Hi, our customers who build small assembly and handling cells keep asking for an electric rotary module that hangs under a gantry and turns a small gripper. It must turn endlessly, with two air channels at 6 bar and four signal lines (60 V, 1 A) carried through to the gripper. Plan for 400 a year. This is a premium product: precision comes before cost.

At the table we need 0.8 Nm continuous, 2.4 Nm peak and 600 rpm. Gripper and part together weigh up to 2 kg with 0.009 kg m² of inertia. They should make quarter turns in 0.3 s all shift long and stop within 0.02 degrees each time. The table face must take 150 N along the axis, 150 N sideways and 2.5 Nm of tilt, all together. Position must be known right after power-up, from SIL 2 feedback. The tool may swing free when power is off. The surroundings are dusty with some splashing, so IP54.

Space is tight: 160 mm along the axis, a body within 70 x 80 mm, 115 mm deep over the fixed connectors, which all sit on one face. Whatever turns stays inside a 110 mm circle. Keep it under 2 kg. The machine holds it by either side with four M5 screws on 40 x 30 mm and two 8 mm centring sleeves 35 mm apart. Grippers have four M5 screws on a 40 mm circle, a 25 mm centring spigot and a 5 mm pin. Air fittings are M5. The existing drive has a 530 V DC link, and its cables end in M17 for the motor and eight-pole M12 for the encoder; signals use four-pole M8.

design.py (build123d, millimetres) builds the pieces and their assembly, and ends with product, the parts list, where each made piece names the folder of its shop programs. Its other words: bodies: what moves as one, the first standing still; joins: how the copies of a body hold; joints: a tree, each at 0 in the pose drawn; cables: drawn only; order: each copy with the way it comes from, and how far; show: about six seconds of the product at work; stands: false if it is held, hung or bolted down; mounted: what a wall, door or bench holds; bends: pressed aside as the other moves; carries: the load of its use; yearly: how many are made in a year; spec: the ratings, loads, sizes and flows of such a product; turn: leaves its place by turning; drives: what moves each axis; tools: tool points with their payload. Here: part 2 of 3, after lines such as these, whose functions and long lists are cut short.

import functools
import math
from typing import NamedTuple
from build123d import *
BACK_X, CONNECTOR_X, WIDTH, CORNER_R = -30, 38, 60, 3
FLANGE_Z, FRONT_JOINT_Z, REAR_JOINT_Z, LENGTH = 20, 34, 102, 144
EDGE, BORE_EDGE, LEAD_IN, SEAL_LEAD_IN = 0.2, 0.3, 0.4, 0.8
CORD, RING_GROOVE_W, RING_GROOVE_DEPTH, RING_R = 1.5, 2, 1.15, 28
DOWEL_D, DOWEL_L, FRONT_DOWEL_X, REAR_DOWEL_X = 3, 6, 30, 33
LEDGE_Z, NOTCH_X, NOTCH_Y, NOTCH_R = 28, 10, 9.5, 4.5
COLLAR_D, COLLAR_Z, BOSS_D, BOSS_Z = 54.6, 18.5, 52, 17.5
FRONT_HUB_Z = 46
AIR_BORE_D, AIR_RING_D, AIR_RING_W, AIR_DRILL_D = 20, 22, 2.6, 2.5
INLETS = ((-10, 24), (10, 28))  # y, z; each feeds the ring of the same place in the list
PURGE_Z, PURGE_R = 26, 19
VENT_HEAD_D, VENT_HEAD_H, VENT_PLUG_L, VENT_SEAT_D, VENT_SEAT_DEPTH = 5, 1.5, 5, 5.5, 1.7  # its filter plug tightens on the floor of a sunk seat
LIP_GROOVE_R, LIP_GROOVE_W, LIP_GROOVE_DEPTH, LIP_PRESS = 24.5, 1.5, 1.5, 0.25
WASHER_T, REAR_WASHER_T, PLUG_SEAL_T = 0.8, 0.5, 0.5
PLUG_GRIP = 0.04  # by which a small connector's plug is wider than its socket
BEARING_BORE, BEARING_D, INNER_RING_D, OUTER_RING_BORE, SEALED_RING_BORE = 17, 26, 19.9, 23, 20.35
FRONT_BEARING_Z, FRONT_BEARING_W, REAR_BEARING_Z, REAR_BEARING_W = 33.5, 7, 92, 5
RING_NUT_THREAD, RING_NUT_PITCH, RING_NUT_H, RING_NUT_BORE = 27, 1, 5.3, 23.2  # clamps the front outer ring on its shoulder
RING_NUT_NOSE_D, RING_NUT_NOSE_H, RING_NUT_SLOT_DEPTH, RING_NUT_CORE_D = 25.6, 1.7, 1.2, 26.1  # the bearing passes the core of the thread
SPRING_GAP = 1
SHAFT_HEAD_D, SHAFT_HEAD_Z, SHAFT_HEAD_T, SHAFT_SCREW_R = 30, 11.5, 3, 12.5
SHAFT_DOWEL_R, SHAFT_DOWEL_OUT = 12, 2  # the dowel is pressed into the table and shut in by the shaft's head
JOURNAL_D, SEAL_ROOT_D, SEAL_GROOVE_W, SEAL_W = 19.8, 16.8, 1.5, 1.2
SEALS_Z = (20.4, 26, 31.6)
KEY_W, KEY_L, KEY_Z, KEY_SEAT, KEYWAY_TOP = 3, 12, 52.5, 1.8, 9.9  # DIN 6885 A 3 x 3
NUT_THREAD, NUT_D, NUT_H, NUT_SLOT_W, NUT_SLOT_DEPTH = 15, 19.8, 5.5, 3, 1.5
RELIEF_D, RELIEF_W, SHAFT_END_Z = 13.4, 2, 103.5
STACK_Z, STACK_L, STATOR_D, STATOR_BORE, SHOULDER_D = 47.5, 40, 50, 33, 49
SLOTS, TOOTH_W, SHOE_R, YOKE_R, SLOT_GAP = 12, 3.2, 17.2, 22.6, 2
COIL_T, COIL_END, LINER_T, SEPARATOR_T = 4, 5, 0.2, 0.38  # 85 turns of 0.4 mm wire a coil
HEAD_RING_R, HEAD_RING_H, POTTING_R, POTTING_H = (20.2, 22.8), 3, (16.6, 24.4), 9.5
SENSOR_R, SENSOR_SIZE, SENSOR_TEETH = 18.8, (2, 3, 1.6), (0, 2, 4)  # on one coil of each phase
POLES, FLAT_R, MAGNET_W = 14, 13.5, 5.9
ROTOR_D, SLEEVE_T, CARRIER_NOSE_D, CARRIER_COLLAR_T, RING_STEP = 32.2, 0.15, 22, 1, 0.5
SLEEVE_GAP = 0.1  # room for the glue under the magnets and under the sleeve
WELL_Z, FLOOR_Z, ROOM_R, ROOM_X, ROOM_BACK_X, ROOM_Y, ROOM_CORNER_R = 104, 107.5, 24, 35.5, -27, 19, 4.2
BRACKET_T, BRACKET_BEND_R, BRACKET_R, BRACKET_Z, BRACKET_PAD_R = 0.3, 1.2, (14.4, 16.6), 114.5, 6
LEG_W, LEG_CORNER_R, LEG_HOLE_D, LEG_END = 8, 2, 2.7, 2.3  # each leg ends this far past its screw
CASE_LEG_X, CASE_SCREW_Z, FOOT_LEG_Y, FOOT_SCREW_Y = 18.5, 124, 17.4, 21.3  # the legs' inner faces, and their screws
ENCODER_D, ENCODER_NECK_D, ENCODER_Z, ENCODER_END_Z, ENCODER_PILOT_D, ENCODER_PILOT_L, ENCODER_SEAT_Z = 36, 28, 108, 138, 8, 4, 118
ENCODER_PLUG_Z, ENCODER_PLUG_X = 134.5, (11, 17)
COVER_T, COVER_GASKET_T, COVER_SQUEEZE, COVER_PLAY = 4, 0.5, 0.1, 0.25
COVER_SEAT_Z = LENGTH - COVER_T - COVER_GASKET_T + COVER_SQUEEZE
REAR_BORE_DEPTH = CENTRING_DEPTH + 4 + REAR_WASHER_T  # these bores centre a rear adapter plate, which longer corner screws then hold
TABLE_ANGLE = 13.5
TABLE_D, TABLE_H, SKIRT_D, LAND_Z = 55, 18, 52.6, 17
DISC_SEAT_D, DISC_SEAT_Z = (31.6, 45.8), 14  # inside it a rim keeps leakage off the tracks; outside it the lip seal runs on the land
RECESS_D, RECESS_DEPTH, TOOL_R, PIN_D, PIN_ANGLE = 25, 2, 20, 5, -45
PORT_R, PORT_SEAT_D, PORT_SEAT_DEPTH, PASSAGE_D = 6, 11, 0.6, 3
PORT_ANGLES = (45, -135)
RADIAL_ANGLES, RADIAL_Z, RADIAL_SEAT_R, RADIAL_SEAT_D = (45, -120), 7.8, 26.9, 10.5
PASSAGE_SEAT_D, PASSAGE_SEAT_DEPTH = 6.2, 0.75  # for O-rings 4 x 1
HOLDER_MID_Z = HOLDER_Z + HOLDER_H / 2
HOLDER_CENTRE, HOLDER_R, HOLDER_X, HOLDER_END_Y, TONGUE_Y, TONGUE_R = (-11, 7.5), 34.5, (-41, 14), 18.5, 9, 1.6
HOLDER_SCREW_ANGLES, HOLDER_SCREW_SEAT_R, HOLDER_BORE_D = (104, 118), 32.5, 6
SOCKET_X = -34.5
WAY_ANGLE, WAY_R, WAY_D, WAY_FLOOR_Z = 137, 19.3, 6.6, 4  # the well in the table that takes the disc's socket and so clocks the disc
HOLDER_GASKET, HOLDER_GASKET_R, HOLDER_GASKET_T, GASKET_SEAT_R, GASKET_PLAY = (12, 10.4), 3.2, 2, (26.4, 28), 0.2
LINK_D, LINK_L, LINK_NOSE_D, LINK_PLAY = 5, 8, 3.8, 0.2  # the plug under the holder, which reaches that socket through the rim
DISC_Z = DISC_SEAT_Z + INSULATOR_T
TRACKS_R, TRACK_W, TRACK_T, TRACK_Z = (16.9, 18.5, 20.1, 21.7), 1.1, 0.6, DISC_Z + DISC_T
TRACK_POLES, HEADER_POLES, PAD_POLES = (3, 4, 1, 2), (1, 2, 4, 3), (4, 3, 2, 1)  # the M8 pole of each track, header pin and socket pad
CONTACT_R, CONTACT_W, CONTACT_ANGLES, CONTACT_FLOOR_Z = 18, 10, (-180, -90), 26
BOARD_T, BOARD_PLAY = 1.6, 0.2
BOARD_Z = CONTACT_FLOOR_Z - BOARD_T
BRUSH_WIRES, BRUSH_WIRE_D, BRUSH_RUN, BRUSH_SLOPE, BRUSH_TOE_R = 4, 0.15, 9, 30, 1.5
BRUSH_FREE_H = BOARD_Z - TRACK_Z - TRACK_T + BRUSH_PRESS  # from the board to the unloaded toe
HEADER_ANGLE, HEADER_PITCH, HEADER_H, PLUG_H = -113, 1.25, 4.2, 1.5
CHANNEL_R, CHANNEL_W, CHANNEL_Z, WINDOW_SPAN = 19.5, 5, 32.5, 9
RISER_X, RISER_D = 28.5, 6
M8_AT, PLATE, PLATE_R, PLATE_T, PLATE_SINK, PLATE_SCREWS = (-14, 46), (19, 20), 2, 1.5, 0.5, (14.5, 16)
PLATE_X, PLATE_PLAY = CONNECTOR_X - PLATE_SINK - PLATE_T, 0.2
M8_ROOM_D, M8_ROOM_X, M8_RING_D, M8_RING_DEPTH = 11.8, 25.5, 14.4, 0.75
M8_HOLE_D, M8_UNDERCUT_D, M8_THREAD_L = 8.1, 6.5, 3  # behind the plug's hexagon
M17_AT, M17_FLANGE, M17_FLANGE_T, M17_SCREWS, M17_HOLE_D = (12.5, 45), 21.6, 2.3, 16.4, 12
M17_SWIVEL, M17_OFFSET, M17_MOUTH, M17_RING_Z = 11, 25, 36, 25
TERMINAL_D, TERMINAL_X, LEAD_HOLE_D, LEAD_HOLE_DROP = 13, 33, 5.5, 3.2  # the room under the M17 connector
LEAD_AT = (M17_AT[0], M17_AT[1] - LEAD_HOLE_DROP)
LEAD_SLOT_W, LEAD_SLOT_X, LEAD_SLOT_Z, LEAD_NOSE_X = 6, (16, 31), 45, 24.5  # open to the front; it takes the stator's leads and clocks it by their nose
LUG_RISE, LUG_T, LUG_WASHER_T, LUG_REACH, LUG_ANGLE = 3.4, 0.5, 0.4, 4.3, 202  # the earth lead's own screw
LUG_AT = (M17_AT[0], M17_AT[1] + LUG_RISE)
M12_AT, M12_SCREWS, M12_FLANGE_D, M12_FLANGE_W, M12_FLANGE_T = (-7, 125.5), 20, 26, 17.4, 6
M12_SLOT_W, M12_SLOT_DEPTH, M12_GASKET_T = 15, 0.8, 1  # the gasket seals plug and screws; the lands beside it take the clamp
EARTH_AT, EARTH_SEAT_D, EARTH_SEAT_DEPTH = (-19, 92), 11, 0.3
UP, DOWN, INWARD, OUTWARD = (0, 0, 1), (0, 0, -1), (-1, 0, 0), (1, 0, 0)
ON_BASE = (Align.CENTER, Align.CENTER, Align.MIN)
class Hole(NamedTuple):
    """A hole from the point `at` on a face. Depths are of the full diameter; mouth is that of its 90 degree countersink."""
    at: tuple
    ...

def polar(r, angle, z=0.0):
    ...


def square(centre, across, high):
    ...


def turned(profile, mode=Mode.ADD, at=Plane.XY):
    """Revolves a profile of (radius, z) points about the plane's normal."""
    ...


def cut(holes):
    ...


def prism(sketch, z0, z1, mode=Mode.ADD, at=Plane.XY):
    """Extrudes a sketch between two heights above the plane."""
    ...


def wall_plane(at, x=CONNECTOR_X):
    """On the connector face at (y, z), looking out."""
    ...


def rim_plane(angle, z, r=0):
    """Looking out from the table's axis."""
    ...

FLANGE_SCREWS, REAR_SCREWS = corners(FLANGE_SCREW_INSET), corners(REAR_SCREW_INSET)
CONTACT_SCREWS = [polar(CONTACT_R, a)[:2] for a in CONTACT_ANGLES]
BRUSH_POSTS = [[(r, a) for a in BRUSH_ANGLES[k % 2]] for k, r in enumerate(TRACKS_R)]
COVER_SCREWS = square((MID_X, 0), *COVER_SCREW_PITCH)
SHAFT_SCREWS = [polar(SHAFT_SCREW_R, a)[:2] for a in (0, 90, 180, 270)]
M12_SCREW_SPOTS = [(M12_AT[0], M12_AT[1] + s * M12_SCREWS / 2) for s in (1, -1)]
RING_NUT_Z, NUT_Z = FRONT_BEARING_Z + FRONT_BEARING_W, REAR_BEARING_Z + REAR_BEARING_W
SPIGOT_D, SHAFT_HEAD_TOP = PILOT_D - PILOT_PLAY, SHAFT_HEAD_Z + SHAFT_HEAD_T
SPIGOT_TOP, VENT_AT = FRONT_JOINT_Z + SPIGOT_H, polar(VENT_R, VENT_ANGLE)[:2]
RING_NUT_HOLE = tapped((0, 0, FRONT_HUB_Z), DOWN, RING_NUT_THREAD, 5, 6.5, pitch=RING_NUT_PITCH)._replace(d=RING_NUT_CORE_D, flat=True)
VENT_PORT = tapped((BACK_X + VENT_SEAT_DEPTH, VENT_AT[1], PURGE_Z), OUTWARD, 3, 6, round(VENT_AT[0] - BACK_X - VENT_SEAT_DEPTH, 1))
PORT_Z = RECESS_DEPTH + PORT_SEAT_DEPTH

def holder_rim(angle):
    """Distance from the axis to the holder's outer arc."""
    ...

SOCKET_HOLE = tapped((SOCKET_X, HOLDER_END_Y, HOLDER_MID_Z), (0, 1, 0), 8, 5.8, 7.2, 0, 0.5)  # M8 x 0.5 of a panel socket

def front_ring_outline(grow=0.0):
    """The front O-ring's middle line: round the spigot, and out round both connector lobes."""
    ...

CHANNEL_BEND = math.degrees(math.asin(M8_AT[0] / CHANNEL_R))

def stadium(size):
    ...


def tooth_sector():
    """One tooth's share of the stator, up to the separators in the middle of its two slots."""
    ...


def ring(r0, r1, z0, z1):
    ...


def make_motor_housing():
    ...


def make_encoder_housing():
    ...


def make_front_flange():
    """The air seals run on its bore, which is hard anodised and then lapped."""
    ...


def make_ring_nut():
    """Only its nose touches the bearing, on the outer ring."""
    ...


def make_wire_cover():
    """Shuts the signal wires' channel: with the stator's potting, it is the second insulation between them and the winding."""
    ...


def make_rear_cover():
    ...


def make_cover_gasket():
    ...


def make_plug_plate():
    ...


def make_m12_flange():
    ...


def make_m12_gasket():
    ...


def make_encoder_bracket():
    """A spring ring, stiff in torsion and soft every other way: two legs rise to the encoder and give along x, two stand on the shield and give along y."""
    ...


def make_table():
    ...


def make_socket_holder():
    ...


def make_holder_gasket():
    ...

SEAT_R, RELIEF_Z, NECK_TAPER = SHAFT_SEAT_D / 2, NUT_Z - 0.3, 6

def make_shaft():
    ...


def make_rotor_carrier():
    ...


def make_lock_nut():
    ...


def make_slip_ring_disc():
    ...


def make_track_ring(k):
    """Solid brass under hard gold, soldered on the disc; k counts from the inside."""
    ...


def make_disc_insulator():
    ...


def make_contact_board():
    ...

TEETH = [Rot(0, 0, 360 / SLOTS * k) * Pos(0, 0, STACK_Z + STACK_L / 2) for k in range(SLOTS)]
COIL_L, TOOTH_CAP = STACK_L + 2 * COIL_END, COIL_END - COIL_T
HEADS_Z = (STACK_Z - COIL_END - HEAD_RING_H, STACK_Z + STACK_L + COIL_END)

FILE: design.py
SENSORS = [TEETH[k] * Pos(SENSOR_R, 0, -COIL_L / 2 - SENSOR_SIZE[2]) for k in SENSOR_TEETH]


def make_stator_core():
    with BuildPart() as core:
        with BuildSketch():
            Circle(STATOR_D / 2)
            RegularPolygon(YOKE_R, SLOTS, major_radius=False, rotation=180 / SLOTS, mode=Mode.SUBTRACT)
            RegularPolygon(SHOE_R, SLOTS, major_radius=False, rotation=180 / SLOTS)
            with PolarLocations(SHOE_R, SLOTS, 180 / SLOTS):
                Rectangle(4, SLOT_GAP, mode=Mode.SUBTRACT)
            with PolarLocations((SHOE_R + YOKE_R) / 2, SLOTS):
                Rectangle(YOKE_R - SHOE_R + 1, TOOTH_W)
            Circle(STATOR_BORE / 2, mode=Mode.SUBTRACT)
        extrude(amount=STACK_L)
    return core.part


@functools.cache
def make_slot_liner():
    """A bobbin round one tooth, whose two flanges line the yoke and the shoe up to the separators."""
    with BuildPart() as liner:
        prism(tooth_sector(), -COIL_L / 2, COIL_L / 2)
        with BuildSketch(Plane.YZ.offset(SHOE_R)):
            Rectangle(STATOR_D, COIL_L)
            Rectangle(TOOTH_W, STACK_L, mode=Mode.SUBTRACT)
        extrude(amount=YOKE_R - SHOE_R, mode=Mode.INTERSECT)
        with BuildSketch(Plane.YZ.offset(SHOE_R + LINER_T)):
            Rectangle(STATOR_D, COIL_L)
            RectangleRounded(TOOTH_W + 2 * LINER_T, STACK_L + 2 * TOOTH_CAP, TOOTH_CAP, mode=Mode.SUBTRACT)
        extrude(amount=YOKE_R - SHOE_R - 2 * LINER_T, mode=Mode.SUBTRACT)
    return liner.part


@functools.cache
def make_stator_coil():
    """Wound in layers, so that it fills its half of both slots."""
    with BuildPart() as coil:
        with BuildSketch(Plane.YZ.offset(SHOE_R + LINER_T)):
            RectangleRounded(TOOTH_W + 2 * (LINER_T + COIL_T), COIL_L, TOOTH_CAP + COIL_T)
            RectangleRounded(TOOTH_W + 2 * LINER_T, STACK_L + 2 * TOOTH_CAP, TOOTH_CAP, mode=Mode.SUBTRACT)
        extrude(amount=YOKE_R - SHOE_R - 2 * LINER_T)
        prism(tooth_sector(), -COIL_L, COIL_L, Mode.INTERSECT)
    return coil.part


@functools.cache
def make_phase_separator():
    """Aramid paper between the two coils of a slot."""
    slant = 1 / math.cos(math.pi / SLOTS)
    with BuildPart() as separator:
        with Locations(Rot(0, 0, 180 / SLOTS) * Pos((SHOE_R + YOKE_R) / 2 * slant - 0.1, 0)):
            Box((YOKE_R - SHOE_R) * slant + 0.1, SEPARATOR_T, COIL_L)
    return separator.part


@functools.cache
def make_winding_head():
    """The laced ring of coil links: phases in front, star point behind."""
    with BuildPart() as head:
        turned(ring(*HEAD_RING_R, 0, HEAD_RING_H))
    return head.part


def pour_round_winding(z0, head_z):
    """Epoxy over one end of the winding, 1.2 thick at least toward the housing."""
    turned(ring(*POTTING_R, z0, z0 + POTTING_H))
    for piece in (make_slot_liner(), make_stator_coil(), make_phase_separator()):
        add([place * piece for place in TEETH], mode=Mode.SUBTRACT)
    add(Pos(0, 0, head_z) * make_winding_head(), mode=Mode.SUBTRACT)


def make_front_potting():
    """It buries the thermistors; all leads leave by its nose."""
    z0 = STACK_Z - POTTING_H
    with BuildPart() as potting:
        with Locations((LEAD_NOSE_X, LEAD_AT[0], z0)):
            Box(LEAD_NOSE_X - LEAD_SLOT_X[0], LEAD_SLOT_W - 0.3, LEAD_SLOT_Z - 0.5 - z0, align=(Align.MAX, Align.CENTER, Align.MIN))
        pour_round_winding(z0, HEADS_Z[0])
        add([place * make_block(*SENSOR_SIZE) for place in SENSORS], mode=Mode.SUBTRACT)
    return potting.part


def make_rear_potting():
    with BuildPart() as potting:
        pour_round_winding(STACK_Z + STACK_L, HEADS_Z[1])
    return potting.part


def make_magnet():
    """Flat on its seat, and round under the sleeve."""
    with BuildPart() as magnet:
        with BuildSketch():
            Circle(ROTOR_D / 2 - SLEEVE_T - SLEEVE_GAP)
            with Locations((FLAT_R, 0)):
                Rectangle(MAGNET_W, MAGNET_W, align=(Align.MIN, Align.CENTER), mode=Mode.INTERSECT)
        extrude(amount=STACK_L)
    return magnet.part


def make_block(length, width, height):
    with BuildPart() as block:
        Box(length, width, height, align=ON_BASE)
    return block.part


def make_ring(bore, outside, height):
    with BuildPart() as part:
        turned(ring(bore / 2, outside / 2, 0, height))
    return part.part


def make_key():
    with BuildPart() as key:
        prism(stadium((KEY_L, KEY_W)), 0, KEY_W)
    return key.part


# ================================================================ bought: bearings, seals, encoder
BALL_D, BALL_R, BALLS, BALL_ROWS = 2, 10.75, 14, (1.9, 5.1)


def make_front_inner_ring():
    """With its two rows of balls."""
    r, width = BEARING_BORE / 2, FRONT_BEARING_W
    with BuildPart() as inner:
        turned([(r + 0.3, 0), (INNER_RING_D / 2, 0), (INNER_RING_D / 2, width), (r + 0.3, width), (r, width - 0.3), (r, 0.3)])
        with Locations(*((0, 0, z) for z in BALL_ROWS)), PolarLocations(BALL_R, BALLS, 180 / BALLS):
            Sphere(BALL_D / 2)
    return inner.part


def make_outer_ring(bore, width, races=()):
    r = BEARING_D / 2
    with BuildPart() as outer:
        turned([(bore / 2, 0), (r - 0.3, 0), (r, 0.3), (r, width - 0.3), (r - 0.3, width), (bore / 2, width)])
        for z in races:
            with Locations((0, 0, z)):
                Torus(BALL_R, BALL_D / 2 + 0.02, mode=Mode.SUBTRACT)
    return outer.part


def make_wave_spring():
    """Three waves, drawn 0.1 into both faces that it presses."""
    strip = 0.3
    rise = (SPRING_GAP + 0.2 - strip) / 2
    rims = [Edge.make_spline([polar(r, a, rise - 0.1 + rise * math.cos(math.radians(3 * a))) for a in range(0, 360, 10)], periodic=True) for r in (11, 12.8)]
    with BuildPart() as spring:
        add(Solid.extrude(Face.make_surface_from_curves(*rims), (0, 0, strip)))
    return spring.part


def make_o_ring(bore, cord):
    with BuildPart() as o_ring:
        Torus((bore + cord) / 2, cord / 2)
    return o_ring.part


def make_flange_o_ring():
    path = front_ring_outline().wire()
    with BuildPart() as o_ring:
        with BuildSketch(Plane(path @ 0, z_dir=path % 0)):
            Circle(CORD / 2)
        sweep(path=path)
    return o_ring.part


def make_rotary_seal():
    """A narrow PTFE slipper on a soft rubber energiser, drawn free: the bore squeezes it."""
    root, crown, half = SEAL_ROOT_D / 2, AIR_BORE_D / 2 + 0.2, SEAL_W / 2
    with BuildPart() as seal:
        turned([(root, -half), (crown - 0.5, -half), (crown, -half / 2), (crown, half / 2), (crown - 0.5, half), (root, half)])
    return seal.part


def make_table_seal():
    """Its rim is pressed into the groove. Its greased lip runs on the table's hard-anodised land, and lifts to let purge air out."""
    r0, r1, lip = LIP_GROOVE_R - LIP_GROOVE_W / 2 + 0.2, LIP_GROOVE_R + LIP_GROOVE_W / 2 + 0.1, LAND_Z - BOSS_Z - LIP_PRESS
    with BuildPart() as seal:
        turned([(r0, LIP_GROOVE_DEPTH), (r0, 0.6), (r1 - 0.3, lip), (r1, lip), (r0 + 0.5, 0.7), (r1, 0.7), (r1, LIP_GROOVE_DEPTH)])
    return seal.part

def make_encoder_case():
    r, neck, z0, z1 = ENCODER_D / 2, ENCODER_NECK_D / 2, ENCODER_Z, ENCODER_END_Z
    with BuildPart() as case:
        with Locations((0, 0, CASE_SCREW_Z)):
            Box(2 * CASE_LEG_X, LEG_W, 2 * LEG_END)  # pads for the bracket's legs
        turned([(0, z0), (neck, z0), (neck, z0 + 8), (r - 1.5, z0 + 9), (r, z0 + 11), (r, z1 - 7.5), (r - 1, z1 - 6.5), (r - 1, z1), (0, z1)])
        turned([(0, z0), (6.05, z0), (6.05, ENCODER_SEAT_Z + 0.05), (4, ENCODER_SEAT_Z + 0.05), (4, z1), (0, z1)], Mode.SUBTRACT)
        with Locations((ENCODER_PLUG_X[0], 0, ENCODER_PLUG_Z)):
            Box(r, 11, 3.5, align=(Align.MIN, Align.CENTER, Align.CENTER), mode=Mode.SUBTRACT)  # socket, keyed by its rib
            Box(3, 1, 1.75, align=(Align.MIN, Align.CENTER, Align.MIN))
        cut([Hole((s * CASE_LEG_X, 0, CASE_SCREW_Z), (-s, 0, 0), 2.5, 6, flat=True) for s in (1, -1)])
    return case.part


def make_encoder_hub():
    z0, r = SHAFT_END_Z - ENCODER_PILOT_L + 0.5, ENCODER_PILOT_D / 2 - 0.01
    with BuildPart() as hub:
        turned([(2.15, z0), (r - 0.3, z0), (r, z0 + 0.3), (r, SHAFT_END_Z), (6, SHAFT_END_Z), (6, ENCODER_SEAT_Z), (2.15, ENCODER_SEAT_Z)])
        with BuildSketch(Plane.XY.offset(SHAFT_END_Z)):
            RegularPolygon(7, 6, major_radius=False)
            Circle(5, mode=Mode.SUBTRACT)
        extrude(amount=3.5)
    return hub.part


def make_encoder_plug():
    with BuildPart() as plug:
        Box(ENCODER_PLUG_X[1] - ENCODER_PLUG_X[0], 11 + PLUG_GRIP, 3.5 + PLUG_GRIP, align=(Align.MIN, Align.CENTER, Align.CENTER))
        Box(3.1, 1.1, 2, align=(Align.MIN, Align.CENTER, Align.MIN), mode=Mode.SUBTRACT)
    return plug.part


# ================================================================ bought: connectors, each along +z from its seat, but the M17 along +x
def coupling_thread(d, z0, turns):
    """Crests of a 1 mm coupling thread that a cable's nut screws onto, as rings."""
    return [p for k in range(turns) for p in ((d / 2 - 0.45, z0 + k), (d / 2, z0 + k + 0.4), (d / 2, z0 + k + 0.55), (d / 2 - 0.45, z0 + k + 0.95))]


def hexagon(across, z0, z1, rotation=0, mode=Mode.ADD):
    with BuildSketch(Plane.XY.offset(z0)) as outline:
        RegularPolygon(across / 2, 6, major_radius=False, rotation=rotation)
    extrude(outline.sketch, z1 - z0, mode=mode)


M8_PINS = [(-1.7, 0.5), (-1.08, -1.45), (1.7, 0.5), (1.08, -1.45)]  # IEC 61076-2-104, poles 1 to 4
M12_PINS = [(0, 0), *(polar(2.75, 90 + 360 / 7 * (k + 0.5))[:2] for k in range(7))]  # IEC 61076-2-101, eight poles
M12_WALL = CONNECTOR_X - ROOM_X + M12_FLANGE_T


def make_m8_plug():
    """It goes through its plate from the front: a fixed hexagon, an O-ring in the undercut, and a thread for the nut behind the plate."""
    z, undercut = PLATE_T + 2.5, M8_UNDERCUT_D / 2
    with BuildPart() as shell:
        hexagon(10, PLATE_T, PLATE_T + 2, 30)
        turned([(2.8, PLATE_T), (5.8, PLATE_T), (5.8, PLATE_T + 1.6), (5, PLATE_T + 2), (2.8, PLATE_T + 2)], Mode.INTERSECT)
        turned([(2.8, -M8_THREAD_L), (3.7, -M8_THREAD_L), (4, 0.3 - M8_THREAD_L), (4, 0), (undercut, 0), (undercut, PLATE_T), (4, PLATE_T), (4, z), *coupling_thread(8, z + 0.1, 3),
                (3.2, z + 3.2), (3.2, z + 4.5), (3.4, z + 4.7), (3.4, z + 5.9), (3.2, z + 6.1), (2.8, z + 6.1)])
    return shell.part


def make_m8_plug_insert():
    with BuildPart() as insert:
        turned(ring(0, 2.8, -3.5, PLATE_T + 3))
        with Locations(*M8_PINS):
            Cylinder(0.5, 10, mode=Mode.SUBTRACT)
    return insert.part


def make_m8_pin():
    with BuildPart() as pin:
        Cylinder(0.5, PLATE_T + 11.7, align=ON_BASE)
        fillet(pin.edges().sort_by(Axis.Z)[-1], 0.45)
    return pin.part


def make_m8_nut():
    with BuildPart() as nut:
        hexagon(10, 0, 2, 30)
        turned([(4, 0), (5.8, 0), (5.8, 1.6), (5, 2), (4, 2)], Mode.INTERSECT)
    return nut.part


def make_m8_socket():
    with BuildPart() as shell:
        hexagon(10, 0, 2, -10)
        turned(ring(3.3, 5.55, 0, 2), Mode.INTERSECT)
        turned([(3.3, -5), (4, -5), (4, 0), (4.8, 0), (4.8, 8.2), (4.6, 8.5), (4.2, 8.5), (4, 8.2), *coupling_thread(8, 3.6, 4)[::-1], (3.3, 3)])  # M8 x 1 inside
    return shell.part


def make_m8_socket_insert():
    with BuildPart() as insert:
        turned([(0, -6), (3.3, -6), (3.3, 3), (2.7, 3), (2.7, 7.9), (0, 7.9)])
        with Locations(Pos(0, 0, 7.9) * Rot(0, 0, 20)), Locations(*M8_PINS):
            Cylinder(0.6, 9, mode=Mode.SUBTRACT)
    return insert.part


def make_m12_plug():
    with BuildPart() as shell:
        turned([(5.1, -2), (7, -2), (7, 0), (6, 0), (6, M12_WALL - 0.4), *coupling_thread(12, M12_WALL - 0.3, 9), (5.1, M12_WALL + 8.7)])
    return shell.part


def make_m12_insert():
    top = M12_WALL + 9.7
    with BuildPart() as insert:
        turned([(0, -3.5), (5.1, -3.5), (5.1, top), (4.15, top), (4.15, top - 8), (0, top - 8)])
        with Locations((0, 0, top - 8)):
            with Locations(*M12_PINS):
                Cylinder(0.4, 6, align=ON_BASE)
            with Locations((0, 4.1)):
                Cylinder(0.7, 7.5, align=ON_BASE)  # A coding
    return insert.part


def make_m17_base():
    """Along +x from the wall."""
    half, face = M17_FLANGE / 2, Plane.YZ
    with BuildPart() as base:
        with BuildSketch(face):
            RectangleRounded(M17_FLANGE, M17_FLANGE, 2)
        extrude(amount=M17_SWIVEL - 0.2)
        with BuildSketch(face.offset(M17_FLANGE_T)):
            with GridLocations(M17_FLANGE, M17_FLANGE, 2, 2):
                RectangleRounded(10.2, 10.2, 2.4)
        extrude(amount=M17_SWIVEL, mode=Mode.SUBTRACT)
        turned([(10, M17_SWIVEL - 0.2), (12.6, M17_SWIVEL - 3.2), (2 * half, M17_SWIVEL - 3.2), (2 * half, M17_SWIVEL)], Mode.SUBTRACT, face)
        with Locations((M17_SWIVEL - 0.2, 0, -half)):
            Box(4, 11, 3, align=(Align.MAX, Align.CENTER, Align.MIN))
        turned([(0, M17_SWIVEL - 1), (7.5, M17_SWIVEL - 1), (7.5, M17_SWIVEL + 3.6), (7.1, M17_SWIVEL + 4), (0, M17_SWIVEL + 4)], at=face)
        turned(ring(0, M17_HOLE_D / 2, 0, M17_SWIVEL + 4), Mode.SUBTRACT, face)
        turned(ring(6.75, 6.75 + RING_GROOVE_W, 0, RING_GROOVE_DEPTH), Mode.SUBTRACT, face)
        cut([Hole((0, *p), OUTWARD, 2.7, M17_FLANGE_T, flat=True) for p in square((0, 0), M17_SCREWS, M17_SCREWS)])
    return base.part


def make_m17_elbow():
    """Two ribbed barrels that meet at a mitre, with the M17 x 1 mouth looking to the rear."""
    x, body_z, half, mitre = M17_OFFSET, 21.5, M17_FLANGE / 2, Plane((M17_OFFSET, 0, 0), z_dir=(-1, 0, -1))
    with BuildSketch() as ribbed:  # its keel looks along +x, to the outside of the bend
        Circle(10.4)
        with PolarLocations(11.2, 9, 60, 270):
            Rectangle(3, 2.6, mode=Mode.SUBTRACT)
        Polygon((6, -7), (half, -4.4), (half, 4.4), (6, 7), align=None)
    with BuildPart() as upright:
        prism(ribbed.sketch, -12, body_z, at=Plane((x, 0, 0)))
        turned([(9.4, body_z), (12.4, body_z - 2.2), (12.4, body_z)], Mode.SUBTRACT, Plane((x, 0, 0)))
        split(bisect_by=mitre, keep=Keep.BOTTOM)
    with BuildPart() as seam:  # of its cover: along the mitre, and then round the keel
        with BuildSketch(Plane.XZ):
            with BuildLine():
                FilletPolyline((x - half, half), (x + 6.5, -6.5), (x + 6.5, -half - 1), radius=2)
            trace(line_width=0.3)
        extrude(amount=half + 1, both=True)
        turned(ring(0, 9.3, 0, x + half), Mode.SUBTRACT, Plane.YZ)
    with BuildPart() as elbow:
        prism(ribbed.sketch, M17_SWIVEL, x + 12, at=Plane((0, 0, 0), DOWN, OUTWARD))
        split(bisect_by=mitre, keep=Keep.TOP)
        add(upright.part)
        add(seam.part, mode=Mode.SUBTRACT)
        with BuildSketch(Plane.XZ):  # the wedge that carries its cover screw
            Polygon((x + 9, -half), (x + 11.8, -half), (x + half, body_z - 3), (x + 9, body_z - 3), align=None)
        extrude(amount=3.4, both=True)
        with Locations((M17_SWIVEL + 0.7, 0, 8)):  # the catch of its cover
            Box(4, 4.5, 8.2, align=(Align.MIN, Align.CENTER, Align.MIN))
        turned([(0, body_z), (8, body_z), (8, M17_RING_Z - 1.8), (8.7, M17_RING_Z - 1.8), (8.7, M17_RING_Z - 0.8), (7.75, M17_RING_Z - 0.8), (7.75, M17_RING_Z + 0.8), (8.4, M17_RING_Z + 0.8),
                *coupling_thread(17, M17_RING_Z + 1, 6), (8, M17_MOUTH - 0.3), (7.7, M17_MOUTH), (0, M17_MOUTH)], at=Plane((x, 0, 0)))
        with Locations((x, 0, M17_RING_Z + 1.5)), PolarLocations(8, 4):  # the flats of its quick lock
            Box(2, 8, 6, align=(Align.MIN, Align.CENTER, Align.MIN), mode=Mode.SUBTRACT)
        turned([(0, -6.5), (6.5, -6.5), (6.5, 14), (7, 14), (7, M17_MOUTH), (0, M17_MOUTH)], Mode.SUBTRACT, Plane((x, 0, 0)))
        turned([(0, M17_SWIVEL), (7.5, M17_SWIVEL), (7.5, M17_SWIVEL + 4), (6, M17_SWIVEL + 4), (6, x), (0, x)], Mode.SUBTRACT, Plane.YZ)
        cover_screw = Plane((x + 11, 0, -7.6), (0, 1, 0), OUTWARD)
        turned(ring(2.2, 2.5, 0, 2), Mode.SUBTRACT, cover_screw)
        with BuildSketch(cover_screw.offset(-0.6)):
            RegularPolygon(1.15, 6)
        extrude(amount=3, mode=Mode.SUBTRACT)
    return elbow.part


def make_m17_insert():
    with BuildPart() as insert:
        turned(ring(0, 7, 14, 24))
        with Locations((0, 0, 24)):
            Cylinder(0.5, 8, align=ON_BASE)
            with PolarLocations(4, 6):
                Cylinder(0.5, 8, align=ON_BASE)
    return insert.part


def make_header():
    with BuildPart() as header:
        Box(3.2, 6.75, HEADER_H, align=ON_BASE)
        with Locations((0, 0, 1)):
            Box(2.2, 5.75, HEADER_H, align=ON_BASE, mode=Mode.SUBTRACT)
            with Locations((1.2, 0)):
                Box(1, 3, HEADER_H, align=ON_BASE, mode=Mode.SUBTRACT)  # keyway
    return header.part


def make_header_plug():
    with BuildPart() as plug:
        Box(2.2 + PLUG_GRIP, 5.75 + PLUG_GRIP, HEADER_H - 1 + PLUG_H, align=ON_BASE)
        with Locations((1.1, 0)):
            Box(0.9, 2.9, HEADER_H - 1 + PLUG_H, align=ON_BASE)
    return plug.part


LINK_BODY_R = WAY_D / 2 - LINK_PLAY / 2


def make_link_socket():
    """Soldered to the disc's back; along +z is its mouth, along +y its foot."""
    with BuildPart() as socket:
        turned(ring(0, LINK_BODY_R, WAY_FLOOR_Z + 0.5 - HOLDER_MID_Z, DISC_Z - HOLDER_MID_Z), at=Plane((0, 0, -LINK_BODY_R), z_dir=(0, 1, 0)))
        turned(ring(0, LINK_NOSE_D / 2, -3.5, 1), Mode.SUBTRACT)
        with Locations((0, LINK_NOSE_D / 2, -3.5)):
            Box(0.8, 1, 3, align=ON_BASE)  # key
    return socket.part


def make_link_plug():
    nose = (LINK_NOSE_D + PLUG_GRIP) / 2
    with BuildPart() as plug:
        turned([(0, -3.5), (nose, -3.5), (nose, 0), (LINK_D / 2, 0), (LINK_D / 2, LINK_L), (0, LINK_L)])
        with Locations((0, LINK_NOSE_D / 2, -3.5)):
            Box(0.9, 1.1, 3.1, align=ON_BASE, mode=Mode.SUBTRACT)
    return plug.part


def make_brush():
    """Gold-alloy wires side by side, crimped in a post whose tail is soldered through the board. They are drawn unloaded: fitted, their toe rides on top of the track."""
    slope, toe_z = math.radians(BRUSH_SLOPE), BRUSH_FREE_H - BRUSH_WIRE_D / 2 - BRUSH_TOE_R
    root_z = toe_z + BRUSH_TOE_R / math.cos(slope) - BRUSH_RUN * math.tan(slope)
    with BuildPart() as brush:
        with BuildSketch(Plane.XZ):
            with BuildLine():
                toe = CenterArc((BRUSH_RUN, toe_z), BRUSH_TOE_R, 90 - BRUSH_SLOPE, 2 * BRUSH_SLOPE)
                Line(toe @ 1, (0, root_z))
            trace(line_width=BRUSH_WIRE_D)
        extrude(amount=BRUSH_WIRES * BRUSH_WIRE_D / 2, both=True)
        turned([(0, -BOARD_T - 0.3), (0.25, -BOARD_T - 0.3), (0.25, 0), (0.4, 0), (0.4, root_z + 0.4), (0, root_z + 0.4)])
    return brush.part


# ================================================================ bought: fasteners
def shank(d, length):
    return [(0, -length), (0.38 * d, -length), (d / 2, 0.12 * d - length)]


def make_cap_screw(d, length):
    head, key = {2: (3.8, 1.5), 2.5: (4.5, 2), 3: (5.5, 2.5), 4: (7, 3), 5: (8.5, 4)}[d]
    with BuildPart() as screw:
        turned([*shank(d, length), (d / 2, 0), (head / 2, 0), (head / 2, 0.9 * d), (head / 2 - 0.08 * d, d), (0, d)])
        hexagon(key, 0.45 * d, d, mode=Mode.SUBTRACT)
    return screw.part


def make_countersunk_screw(length):
    with BuildPart() as screw:
        turned([*shank(3, length), (1.5, -1.86), (3.36, 0), (0, 0)])
        hexagon(2, -1.3, 0, mode=Mode.SUBTRACT)
    return screw.part


def make_set_screw(d, length):
    with BuildPart() as screw:
        turned([*shank(d, length), (d / 2, 0), (0, 0)])
        hexagon(d / 2, -0.45 * length, 0, mode=Mode.SUBTRACT)
    return screw.part


def make_air_plug():
    with BuildPart() as plug:
        turned([*shank(5, 4.5), (2.5, 0), (5, 0), (5, 1.8), (4.7, 2.2), (0, 2.2)])
        hexagon(3, -0.3, 2.2, 30, Mode.SUBTRACT)
    return plug.part


def make_vent_plug():
    r = VENT_HEAD_D / 2
    with BuildPart() as plug:
        turned([*shank(3, VENT_PLUG_L), (1.5, 0), (r, 0), (r, VENT_HEAD_H - EDGE), (r - EDGE, VENT_HEAD_H), (0, VENT_HEAD_H)])
        hexagon(1.5, -0.3, VENT_HEAD_H, mode=Mode.SUBTRACT)
    return plug.part


def make_earth_screw():
    with BuildPart() as screw:
        with BuildSketch(Plane.XZ):
            with BuildLine():
                Polyline((1.9, 2.9), (0, 2.9), *shank(5, 10), (2.5, 0), (5.9, 0), (5.9, 0.6), (5.6, 0.9), (4.9, 0.9))
                RadiusArc((4.9, 0.9), (1.9, 2.9), -5.5)
            make_face()
        revolve(axis=Axis.Z)
        hexagon(3, 0.9, 2.9, 30, Mode.SUBTRACT)
    return screw.part


def make_earth_lug():
    """A ring terminal with its crimp barrel bent upright."""
    with BuildPart() as lug:
        with BuildSketch():
            Circle(2.75)
            Rectangle(LUG_REACH, 2, align=(Align.MIN, Align.CENTER))
            Circle(1.6, mode=Mode.SUBTRACT)
        extrude(amount=LUG_T)
        turned([(0, 0), (1.1, 0), (1.1, 6), (0.65, 6), (0.65, 2), (0, 2)], at=Plane((LUG_REACH, 0, 0)))
    return lug.part


def make_serrated_washer(bore, outside, teeth, notch, thickness=WASHER_T):
    with BuildPart() as washer:
        with BuildSketch():
            Circle(outside / 2)
            Circle(bore / 2, mode=Mode.SUBTRACT)
            with PolarLocations(outside / 2, teeth):
                Rectangle(2 * notch, notch, mode=Mode.SUBTRACT)
        extrude(amount=thickness)
    return washer.part


def make_dowel():
    r = DOWEL_D / 2
    with BuildPart() as dowel:
        turned([(0, 0), (r - 0.3, 0), (r, 0.3), (r, DOWEL_L - 0.3), (r - 0.3, DOWEL_L), (0, DOWEL_L)])
    return dowel.part


# ================================================================ places and wiring
POSE = Rot(0, 0, TABLE_ANGLE)
FLIP = Rot(180, 0, 0)
EARTH_X = CONNECTOR_X - EARTH_SEAT_DEPTH
M12_SEAT = wall_plane(M12_AT, ROOM_X - M12_FLANGE_T).location
M17_SEAT = Pos(CONNECTOR_X, *M17_AT)
M8_SEAT = wall_plane(M8_AT, PLATE_X).location
SOCKET_SEAT = POSE * Plane(SOCKET_HOLE.at, OUTWARD, (0, -1, 0)).location
LINK_SEAT = POSE * rim_plane(WAY_ANGLE, HOLDER_MID_Z, WAY_R + LINK_BODY_R).location
HEADER_SEAT = Rot(0, 0, HEADER_ANGLE) * Pos(CHANNEL_R, 0, CONTACT_FLOOR_Z)
LUG_X = TERMINAL_X + LUG_WASHER_T


def on_wall(at, x=CONNECTOR_X):
    return wall_plane(at, x).location


def on_rim(angle, z, r):
    return POSE * rim_plane(angle, z, r).location


def on_track(r, angle, way):
    """A brush's place: it runs along a chord of its track."""
    return Pos(polar(r, angle, BOARD_Z)) * Rot(0, 0, angle + way * (90 + math.degrees(math.asin(BRUSH_RUN / 2 / r)))) * FLIP


def posed(point):
    return tuple((POSE * Pos(*point)).position)


def wire(body, d, colour, points):
    """A wire along straight runs between the points, with bends of a little over three diameters' radius."""
    points = [Vector(p) for p in points]
    ways = [(b - a).normalized() for a, b in zip(points, points[1:])]
    stations = [(points[0], ways[0])]
    for corner, before, after in zip(points[1:], ways, ways[1:]):
        reach = 3.3 * d * math.tan(math.radians(before.get_angle(after)) / 2)
        stations += [(corner - before * reach, before), (corner + after * reach, after)]
    stations.append((points[-1], ways[-1]))
    return {"d": d, "finish": f"{colour} plastic", "through": [[body, [round(v, 2) for v in p], [round(v, 3) for v in w]] for p, w in stations]}


SIGNAL_COLOURS, SIGNAL_D = ("brown", "white", "blue", "black"), 0.7


def fixed_signal_wire(k):
    """From the contact board's plug, along the flange's channel and up to the M8 plug."""
    lane, top = (k - 1.5) * 0.9, CONTACT_FLOOR_Z + HEADER_H + PLUG_H
    start = (HEADER_SEAT * Pos(0, (k - 1.5) * HEADER_PITCH)).position
    y, run_z, low_z = M8_AT[0] + lane, CHANNEL_Z + 2.6, (CHANNEL_Z + FRONT_JOINT_Z) / 2
    pin = (M8_SEAT * Pos(*M8_PINS[HEADER_POLES[k] - 1], -3.5)).position
    return wire("frame", SIGNAL_D, SIGNAL_COLOURS[HEADER_POLES[k] - 1], [
        (start.X, start.Y, top), (start.X, start.Y, run_z), *(polar(CHANNEL_R - lane, a, run_z) for a in (-94, -76, -58)),
        (polar(CHANNEL_R, CHANNEL_BEND)[0] + 1, y, run_z - 0.6), (19, y, low_z), (RISER_X + 0.5, y, low_z), (RISER_X + 0.5, pin.Y, pin.Z), pin])


def holder_signal_wire(k):
    """From the link plug, round the holder's pocket to the M8 socket."""
    z, x, y, r = HOLDER_MID_Z + (k - 1.5) * 0.9, SOCKET_X + 1, HOLDER_END_Y + 6, WAY_R + LINK_BODY_R + LINK_L
    return wire("table", SIGNAL_D, SIGNAL_COLOURS[PAD_POLES[k] - 1], [posed(p) for p in (
        polar(r, WAY_ANGLE, z), polar((y + 2.6) / math.sin(math.radians(WAY_ANGLE)), WAY_ANGLE, z), (x, y + 2.6, z), (x, y, z))])


def motor_wire(d, colour, dy, dz, end_x=LEAD_NOSE_X):
    """From the M17 insert round the elbow, and on through the sleeve to the stator's nose unless it ends before."""
    x, y, z = CONNECTOR_X + M17_OFFSET - dz, M17_AT[0] + dy, M17_AT[1] + dz
    return wire("frame", d, colour, [(x, y, M17_AT[1] + 14), (x, y, z), (end_x, y, z)])


def encoder_pair(k):
    """From the encoder's plug to the M12 insert, in a loop that lets the plug be drawn."""
    lane, y0 = (k - 1.5) * 1.5, (k - 1.5) * 2.4
    x0, x1 = ENCODER_PLUG_X[1], ROOM_X - M12_FLANGE_T - 3.5
    x, y, low = (x0 + x1) / 2, M12_AT[0] - lane, FLOOR_Z + 5 - lane
    return wire("frame", 1.2, ("red", "white", "pink", "grey")[k], [
        (x0, y0, ENCODER_PLUG_Z), (x, y0, ENCODER_PLUG_Z), (x, -y, low + 10), (x, -y, low), (x, y, low), (x, y, M12_AT[1]), (x1, y, M12_AT[1])])


def copies(name, count, first=1):
    return [f"{name}-{k}" for k in range(first, first + count)]


if __name__ == "__main__":
    flange_screw, rear_screw, plate_screw = make_cap_screw(5, 16), make_cap_screw(4, 45), make_cap_screw(2, 6)
    long_m25, short_m25, holder_screw = make_cap_screw(2.5, 8), make_cap_screw(2.5, 5), make_cap_screw(3, 12)
    cover_screw, m12_screw, port_plug = make_countersunk_screw(10), make_countersunk_screw(8), make_set_screw(5, 4)
    air_plug, plug_seal, safety_washer = make_air_plug(), make_ring(5, 10, PLUG_SEAL_T + 0.1), make_serrated_washer(5.3, 9, 18, 0.25)
    rear_washer, lug_washer = make_serrated_washer(4.3, 7, 16, 0.2, REAR_WASHER_T), make_serrated_washer(3.2, 6, 9, 0.25, LUG_WASHER_T)
    coil, liner, separator, head = make_stator_coil(), make_slot_liner(), make_phase_separator(), make_winding_head()
    magnet, thermistor, brush = make_magnet(), make_block(*SENSOR_SIZE), make_brush()
    dowel, rotary_seal, passage_ring, m8_pin = make_dowel(), make_rotary_seal(), make_o_ring(4, 1), make_m8_pin()

    assembly = Compound(children=[
        Pos() * make_motor_housing(),  # Motor housing-1
        Pos() * make_encoder_housing(),  # Encoder housing-1
        Pos() * make_front_flange(),  # Front flange-1
        Pos(0, 0, LENGTH - COVER_T) * make_rear_cover(),  # Rear cover-1
        Pos(0, 0, COVER_SEAT_Z - COVER_SQUEEZE / 2) * make_cover_gasket(),  # Cover gasket-1
        *[Pos(x, y, LENGTH - 0.04) * cover_screw for x, y in COVER_SCREWS],  # Cover screw
        *[Pos(x, y, LEDGE_Z - WASHER_T) * FLIP * flange_screw for x, y in FLANGE_SCREWS],  # Flange screw
        *[Pos(x, y, LEDGE_Z - WASHER_T) * safety_washer for x, y in FLANGE_SCREWS],  # Safety washer
        *[Pos(x, y, LENGTH - REAR_BORE_DEPTH + REAR_WASHER_T) * rear_screw for x, y in REAR_SCREWS],  # Rear screw
        *[Pos(x, y, LENGTH - REAR_BORE_DEPTH) * rear_washer for x, y in REAR_SCREWS],  # Rear washer
        Pos(FRONT_DOWEL_X, 0, FRONT_JOINT_Z - DOWEL_L / 2) * dowel,  # Dowel-1
        Pos(REAR_DOWEL_X, 0, REAR_JOINT_Z - DOWEL_L / 2) * dowel,  # Dowel-2
        Pos(0, 0, FRONT_JOINT_Z - RING_GROOVE_DEPTH / 2) * make_flange_o_ring(),  # Flange O-ring-1
        Pos(0, 0, REAR_JOINT_Z + RING_GROOVE_DEPTH / 2) * make_o_ring(54.5, CORD),  # Shield O-ring-1

        Pos(0, 0, STACK_Z) * make_stator_core(),  # Stator core-1
        *[place * liner for place in TEETH],  # Slot liner
        *[place * coil for place in TEETH],  # Stator coil
        *[place * separator for place in TEETH],  # Phase separator
        *[Pos(0, 0, z) * head for z in HEADS_Z],  # Winding head
        *[place * thermistor for place in SENSORS],  # Thermistor
        Pos() * make_front_potting(),  # Front potting-1
        Pos() * make_rear_potting(),  # Rear potting-1
        on_wall(LEAD_AT, LEAD_NOSE_X) * make_ring(4.6, LEAD_HOLE_D - 0.1, TERMINAL_X + 1 - LEAD_NOSE_X),  # Lead sleeve-1
        Pos(0, 0, SPIGOT_TOP) * make_wire_cover(),  # Wire cover-1

        Pos(0, 0, FRONT_BEARING_Z) * make_outer_ring(OUTER_RING_BORE, FRONT_BEARING_W, BALL_ROWS),  # Front bearing outer ring-1
        POSE * Pos(0, 0, FRONT_BEARING_Z) * make_front_inner_ring(),  # Front bearing inner ring-1
        Pos(0, 0, REAR_BEARING_Z) * make_outer_ring(SEALED_RING_BORE, REAR_BEARING_W),  # Rear bearing outer ring-1
        POSE * Pos(0, 0, REAR_BEARING_Z) * make_ring(BEARING_BORE, INNER_RING_D, REAR_BEARING_W),  # Rear bearing inner ring-1
        Pos(0, 0, RING_NUT_Z) * make_ring_nut(),  # Ring nut-1
        Pos(0, 0, NUT_Z) * make_wave_spring(),  # Wave spring-1

        POSE * make_shaft(),  # Shaft-1
        *[POSE * Pos(0, 0, z) * rotary_seal for z in SEALS_Z],  # Rotary seal
        POSE * Plane((SEAT_R - KEY_SEAT, 0, KEY_Z), UP, OUTWARD).location * make_key(),  # Key-1
        POSE * make_rotor_carrier(),  # Rotor carrier-1
        *[POSE * Rot(0, 0, 360 / POLES * k) * Pos(0, 0, STACK_Z) * magnet for k in range(POLES)],  # Magnet
        POSE * Pos(0, 0, STACK_Z) * make_ring(ROTOR_D - 2 * SLEEVE_T, ROTOR_D, STACK_L),  # Rotor sleeve-1
        POSE * Pos(0, 0, NUT_Z) * make_lock_nut(),  # Lock nut-1

        POSE * make_table(),  # Table-1
        POSE * Pos(polar(SHAFT_DOWEL_R, PIN_ANGLE, SHAFT_HEAD_Z + SHAFT_DOWEL_OUT - DOWEL_L)) * dowel,  # Dowel-3
        *[POSE * Pos(x, y, SHAFT_HEAD_TOP) * long_m25 for x, y in SHAFT_SCREWS],  # Shaft screw
        *[POSE * Pos(polar(PORT_R, a, SHAFT_HEAD_Z - PASSAGE_SEAT_DEPTH / 2)) * passage_ring for a in PORT_ANGLES],  # Passage O-ring
        *[POSE * Pos(polar(PORT_R, a, PORT_Z - 0.4)) * FLIP * port_plug for a in PORT_ANGLES],  # Port plug
        *[on_wall(p, CONNECTOR_X + PLUG_SEAL_T) * air_plug for p in INLETS],  # Air plug
        *[on_rim(a, RADIAL_Z, RADIAL_SEAT_R + PLUG_SEAL_T) * air_plug for a in RADIAL_ANGLES],  # Air plug
        *[on_wall(p, CONNECTOR_X - 0.05) * plug_seal for p in INLETS],  # Plug seal
        *[on_rim(a, RADIAL_Z, RADIAL_SEAT_R - 0.05) * plug_seal for a in RADIAL_ANGLES],  # Plug seal
        on_wall((0, PURGE_Z), CONNECTOR_X - 0.2) * make_set_screw(3, 4),  # Purge plug-1
        Plane(VENT_PORT.at, z_dir=INWARD).location * make_vent_plug(),  # Vent plug-1
        Pos(0, 0, BOSS_Z) * make_table_seal(),  # Table seal-1

        POSE * Pos(0, 0, DISC_SEAT_Z) * make_disc_insulator(),  # Disc insulator-1
        POSE * Pos(0, 0, DISC_Z) * make_slip_ring_disc(),  # Slip ring disc-1
        POSE * Pos(0, 0, TRACK_Z) * make_track_ring(0),  # Track ring A-1
        POSE * Pos(0, 0, TRACK_Z) * make_track_ring(1),  # Track ring B-1
        POSE * Pos(0, 0, TRACK_Z) * make_track_ring(2),  # Track ring C-1
        POSE * Pos(0, 0, TRACK_Z) * make_track_ring(3),  # Track ring D-1
        Pos(0, 0, BOARD_Z) * make_contact_board(),  # Contact board-1
        *[on_track(r, a, way) * brush for track in BRUSH_POSTS for (r, a), way in zip(track, (1, -1))],  # Brush
        *[Pos(x, y, BOARD_Z) * FLIP * short_m25 for x, y in CONTACT_SCREWS],  # Board screw
        HEADER_SEAT * make_header(),  # Board header-1
        HEADER_SEAT * Pos(0, 0, 1) * make_header_plug(),  # Board plug-1

        POSE * make_socket_holder(),  # Socket holder-1

        on_rim(WAY_ANGLE, HOLDER_MID_Z, (sum(GASKET_SEAT_R) - HOLDER_GASKET_T) / 2) * make_holder_gasket(),  # Holder gasket-1
        *[on_rim(a, HOLDER_MID_Z, HOLDER_SCREW_SEAT_R) * holder_screw for a in HOLDER_SCREW_ANGLES],  # Holder screw
        on_rim(WAY_ANGLE, HOLDER_MID_Z, holder_rim(WAY_ANGLE) - 0.1) * port_plug,  # Port plug-3
        LINK_SEAT * make_link_socket(),  # Link socket-1
        LINK_SEAT * make_link_plug(),  # Link plug-1
        SOCKET_SEAT * make_m8_socket(),  # M8 socket-1
        SOCKET_SEAT * make_m8_socket_insert(),  # M8 socket insert-1

        Pos() * make_encoder_case(),  # Encoder case-1
        POSE * make_encoder_hub(),  # Encoder hub-1
        POSE * Pos(0, 0, ENCODER_SEAT_Z) * make_cap_screw(4, 25),  # Encoder screw-1
        Pos(0, 0, BRACKET_Z) * make_encoder_bracket(),  # Encoder bracket-1
        *[Pos(s * (CASE_LEG_X + BRACKET_T), 0, CASE_SCREW_Z) * Rot(0, s * 90, 0) * short_m25 for s in (1, -1)],  # Bracket screw
        *[Pos(0, s * FOOT_SCREW_Y, FLOOR_Z + BRACKET_T) * short_m25 for s in (1, -1)],  # Bracket screw
        Pos(ENCODER_PLUG_X[0], 0, ENCODER_PLUG_Z) * make_encoder_plug(),  # Encoder plug-1
        M12_SEAT * make_m12_flange(),  # M12 flange-1
        M12_SEAT * make_m12_plug(),  # M12 plug-1
        M12_SEAT * make_m12_insert(),  # M12 insert-1
        on_wall(M12_AT, ROOM_X - (M12_SLOT_DEPTH + M12_GASKET_T) / 2) * make_m12_gasket(),  # M12 gasket-1
        *[on_wall(p, CONNECTOR_X - 0.04) * m12_screw for p in M12_SCREW_SPOTS],  # M12 screw

        M8_SEAT * make_plug_plate(),  # Plug plate-1
        M8_SEAT * make_m8_plug(),  # M8 plug-1
        M8_SEAT * make_m8_plug_insert(),  # M8 plug insert-1
        *[M8_SEAT * Pos(x, y, -3.5) * m8_pin for x, y in M8_PINS],  # M8 pin
        M8_SEAT * FLIP * make_m8_nut(),  # M8 nut-1
        M8_SEAT * Pos(0, 0, PLATE_T / 2) * make_o_ring(M8_UNDERCUT_D, 1),  # M8 O-ring-1
        on_wall(M8_AT, PLATE_X - M8_RING_DEPTH / 2) * make_o_ring(12, 1),  # Plate O-ring-1
        *[on_wall(p, PLATE_X + PLATE_T) * plate_screw for p in square(M8_AT, *PLATE_SCREWS)],  # Plate screw

        on_wall(LUG_AT, LUG_X) * Rot(0, 0, LUG_ANGLE) * make_earth_lug(),  # Earth lug-1
        *[on_wall(LUG_AT, x) * lug_washer for x in (TERMINAL_X, LUG_X + LUG_T)],  # Lug washer
        on_wall(LUG_AT, LUG_X + LUG_T + LUG_WASHER_T) * make_cap_screw(3, 6),  # Lug screw-1
        M17_SEAT * make_m17_base(),  # M17 base-1
        M17_SEAT * make_m17_elbow(),  # M17 elbow-1
        M17_SEAT * Pos(M17_OFFSET, 0, 0) * make_m17_insert(),  # M17 insert-1
        M17_SEAT * Pos(M17_OFFSET, 0, M17_RING_Z) * make_o_ring(15.5, CORD),  # M17 mouth O-ring-1
        on_wall(M17_AT, CONNECTOR_X + RING_GROOVE_DEPTH / 2) * make_o_ring(14, CORD),  # M17 base O-ring-1
        *[on_wall(p, CONNECTOR_X + M17_FLANGE_T) * long_m25 for p in square(M17_AT, M17_SCREWS, M17_SCREWS)],  # M17 screw

        on_wall(EARTH_AT, EARTH_X) * make_serrated_washer(5.3, 10, 10, 0.9),  # Earth lock washer-1
        on_wall(EARTH_AT, EARTH_X + WASHER_T) * make_ring(5.3, 10, 1),  # Earth washer-1
        on_wall(EARTH_AT, EARTH_X + WASHER_T + 1) * make_earth_screw(),  # Earth screw-1
    ])


# ================================================================ product
SILVER, BLACK, NICKEL = "#bcc2d0 anodised aluminium", "#2b2b2e anodised aluminium", "nickel"
STATOR = "frameless torque motor stator 50 x 33 x 40, 12 slots, 530 V DC link, 1.05 Nm at 1.3 A, 3 Nm at 3.8 A, class F, vacuum potted, triple PTC 130 C"
ENCODER = "absolute multiturn encoder 36 mm, sin/cos and RS-485, SIL 2, 7 to 12 V, with bearings"
FRONT_BEARING, M8_PLUG = "double-row angular-contact ball bearing 3803-2RS C3, 17 x 26 x 7", "M8 panel plug connector, 4 poles, 60 V 4 A"
M8_SOCKET, M12_PLUG = "M8 panel socket connector, 4 poles, 60 V 4 A", "M12 panel plug connector, A-coded, 8 poles, 30 V 2 A"
M17_ELBOW = "M17 power connector, angled rotatable head, 7 poles, 630 V 14 A"


def made(folder, material, finish, **more):
    return {"folder": folder, "material": material, "finish": finish, **more}


def bought(name, material, finish, grams=None, **more):
    return {"bought": name, "material": material, "finish": finish, **({"grams": grams} if grams else {}), **more}


def thread(male, d, pitch, z0, z1, x0=0, x1=0):
    return {"male": male, "d": d, "pitch": pitch, "from": [x0, 0, z0], "to": [x1, 0, z1]}


def o_ring(size):
    return {"bought": f"ORING {size}", "material": "rubber NBR", "finish": "black rubber"}


def put(names, way=None, travel=None, **more):
    return {"put": [names] if isinstance(names, str) else names, **({"from": list(way), "travel": travel} if way else {}), **more}


def radial(angle):
    return polar(1, angle + TABLE_ANGLE)


MAGNETS, BRUSHES, TRACK_RINGS = copies("Magnet", POLES), copies("Brush", 8), [f"Track ring {letter}-1" for letter in "ABCD"]
STATOR_PARTS = ["Stator core-1", *copies("Slot liner", SLOTS), *copies("Stator coil", SLOTS), *copies("Phase separator", SLOTS), *copies("Winding head", 2),
                *copies("Thermistor", 3), "Front potting-1", "Rear potting-1"]
M8_PLUG_PARTS = ["M8 plug-1", "M8 plug insert-1", *copies("M8 pin", 4)]

product = {
    "name": "Direct-drive rotary module with air and signal feed-through",
    "yearly": 400,
    "pieces": {
        "Motor housing": made("motor_housing", "aluminium 7075-T6", SILVER),
        "Encoder housing": made("encoder_housing", "aluminium 6061-T6", SILVER),
        "Front flange": made("front_flange", "aluminium 6061-T6", BLACK, threads=[thread(False, RING_NUT_THREAD, RING_NUT_PITCH, FRONT_HUB_Z, FRONT_HUB_Z - RING_NUT_HOLE.tap_depth)]),
        "Ring nut": made("ring_nut", "free-cutting steel 11SMnPb30", "blackened steel", threads=[thread(True, RING_NUT_THREAD, RING_NUT_PITCH, RING_NUT_NOSE_H + LEAD_IN, RING_NUT_H)]),
        "Wire cover": made("wire_cover", "PET", "white plastic"),
        "Rear cover": made("rear_cover", "aluminium 5052-H32", SILVER),
        "Cover gasket": made("cover_gasket", "rubber NBR", "black rubber"),
        "Table": made("table", "aluminium 6061-T6", BLACK),
        "Socket holder": made("socket_holder", "aluminium 6061-T6", BLACK),
        "Holder gasket": made("holder_gasket", "rubber NBR", "black rubber"),
        "Shaft": made("shaft", "alloy steel 42CrMo4", "blackened steel", threads=[thread(True, NUT_THREAD, 1, SHAFT_END_Z, RELIEF_Z + RELIEF_W)]),
        "Rotor carrier": made("rotor_carrier", "steel C45", "steel"),
        "Lock nut": made("lock_nut", "free-cutting steel 11SMnPb30", "zinc steel", threads=[thread(False, NUT_THREAD, 1, 0, NUT_H)]),
        "Encoder bracket": made("encoder_bracket", "stainless spring steel 301", "stainless steel"),
        "M12 flange": made("m12_flange", "aluminium 6061-T6", "aluminium"),
        "M12 gasket": made("m12_gasket", "rubber NBR", "black rubber"),
        "Plug plate": made("plug_plate", "stainless steel 304", "stainless steel"),
        "Slip ring disc": made("slip_ring_disc", "FR4", "green plastic"),
        **{f"Track ring {letter}": made(f"track_ring_{letter.lower()}", "brass C260", "gold") for letter in "ABCD"},
        "Disc insulator": made("disc_insulator", "PET", "white plastic"),
        "Contact board": made("contact_board", "FR4", "green plastic"),

        "Stator core": bought(STATOR, "steel", "grey steel", 175),
        "Slot liner": bought(STATOR, "PPS-GF40", "white plastic", 0.4),
        "Stator coil": bought(STATOR, "copper", "copper", 9.8),
        "Phase separator": bought(STATOR, "aramid paper", "#e6dcb8 plastic", 0.1),
        "Winding head": bought(STATOR, "copper", "copper", 3),
        "Thermistor": bought(STATOR, "epoxy", "blue plastic", 0.04),
        "Front potting": bought(STATOR, "epoxy", "#8a5a3c plastic", 8),  # the same resin fills the slots
        "Rear potting": bought(STATOR, "epoxy", "#8a5a3c plastic", 8),
        "Lead sleeve": bought("insulating sleeve 4.6 x 0.4, silicone on glass braid, 4 kV", "silicone", "#b5482e rubber", 0.1),
        "Magnet": bought("NdFeB loaf magnet 40 x 5.9 x 2.35, thickness +0/-0.05, N45SH, for the motor's rotor", "steel", NICKEL, 4),
        "Rotor sleeve": bought("glass-fibre tube 32.2 x 0.15", "glass fibre", "#8a8d90 plastic", 1.2),
        "Front bearing outer ring": bought(FRONT_BEARING, "steel", "steel", 5.5),
        "Front bearing inner ring": bought(FRONT_BEARING, "steel", "steel", 5.5),
        "Rear bearing outer ring": {"bought": "BEARING 6803"},
        "Rear bearing inner ring": {"bought": "BEARING 6803"},
        "Wave spring": bought("wave spring washer 22 x 25.6 x 0.3, free height 2, 25 N at 1 mm", "spring steel", "blackened steel", 0.3, flexible=True),
        "Key": bought("parallel key DIN 6885 A 3 x 3 x 12", "steel C45", "steel", 0.8),
        "Rotary seal": bought("low-friction rotary piston seal 20 x 16.8 x 1.2, PTFE slipper on FKM, 0.3 N/mm, 10 bar", "rubber FKM", "#8f8f8a rubber", 0.3),
        "Table seal": bought("axial lip seal 47.9 x 50.7 x 2.25, 0.04 N/mm, PTFE-coated FKM", "rubber FKM", "black rubber", 0.4),
        "Encoder case": bought(ENCODER, "aluminium", "#4a4c50 paint", 55, threads=[thread(False, 2.5, 0.45, CASE_SCREW_Z, CASE_SCREW_Z, s * CASE_LEG_X, s * (CASE_LEG_X - 6)) for s in (1, -1)]),
        "Encoder hub": bought(ENCODER, "stainless steel 304", "stainless steel", 15),
        "Encoder plug": bought("keyed crimp plug, 8 poles, 1.25 mm pitch, 50 V 1 A", "PA6", "white plastic", 0.3),
        "Brush": bought(f"multi-wire slip ring brush contact, 4 gold-alloy spring wires 0.15, free height {BRUSH_FREE_H:g}, 1 A, 0.025 N at 0.8 mm", "phosphor bronze", "gold", 0.03, flexible=True),
        "Board header": bought("keyed board header, 4 poles, 1.25 mm pitch, 125 V 1 A", "PA6", "white plastic", 0.1),
        "Board plug": bought("keyed crimp plug, 4 poles, 1.25 mm pitch, 125 V 1 A", "PA6", "white plastic", 0.1),
        "Link socket": bought("keyed micro round socket connector 5 mm, right-angle, for boards, 4 poles, 60 V 1 A", "PA6", "black plastic", 0.4),
        "Link plug": bought("keyed micro round plug connector 5 mm, 4 poles, 60 V 1 A", "PA6", "black plastic", 0.2),
        "M8 socket": bought(M8_SOCKET, "brass", NICKEL, 3.5, threads=[thread(True, 8, 0.5, 0, -5)]),
        "M8 socket insert": bought(M8_SOCKET, "PA6", "black plastic", 0.7),
        "M8 plug": bought(M8_PLUG, "brass", NICKEL, 2.5, threads=[thread(True, 8, 0.5, 0, -M8_THREAD_L)]),
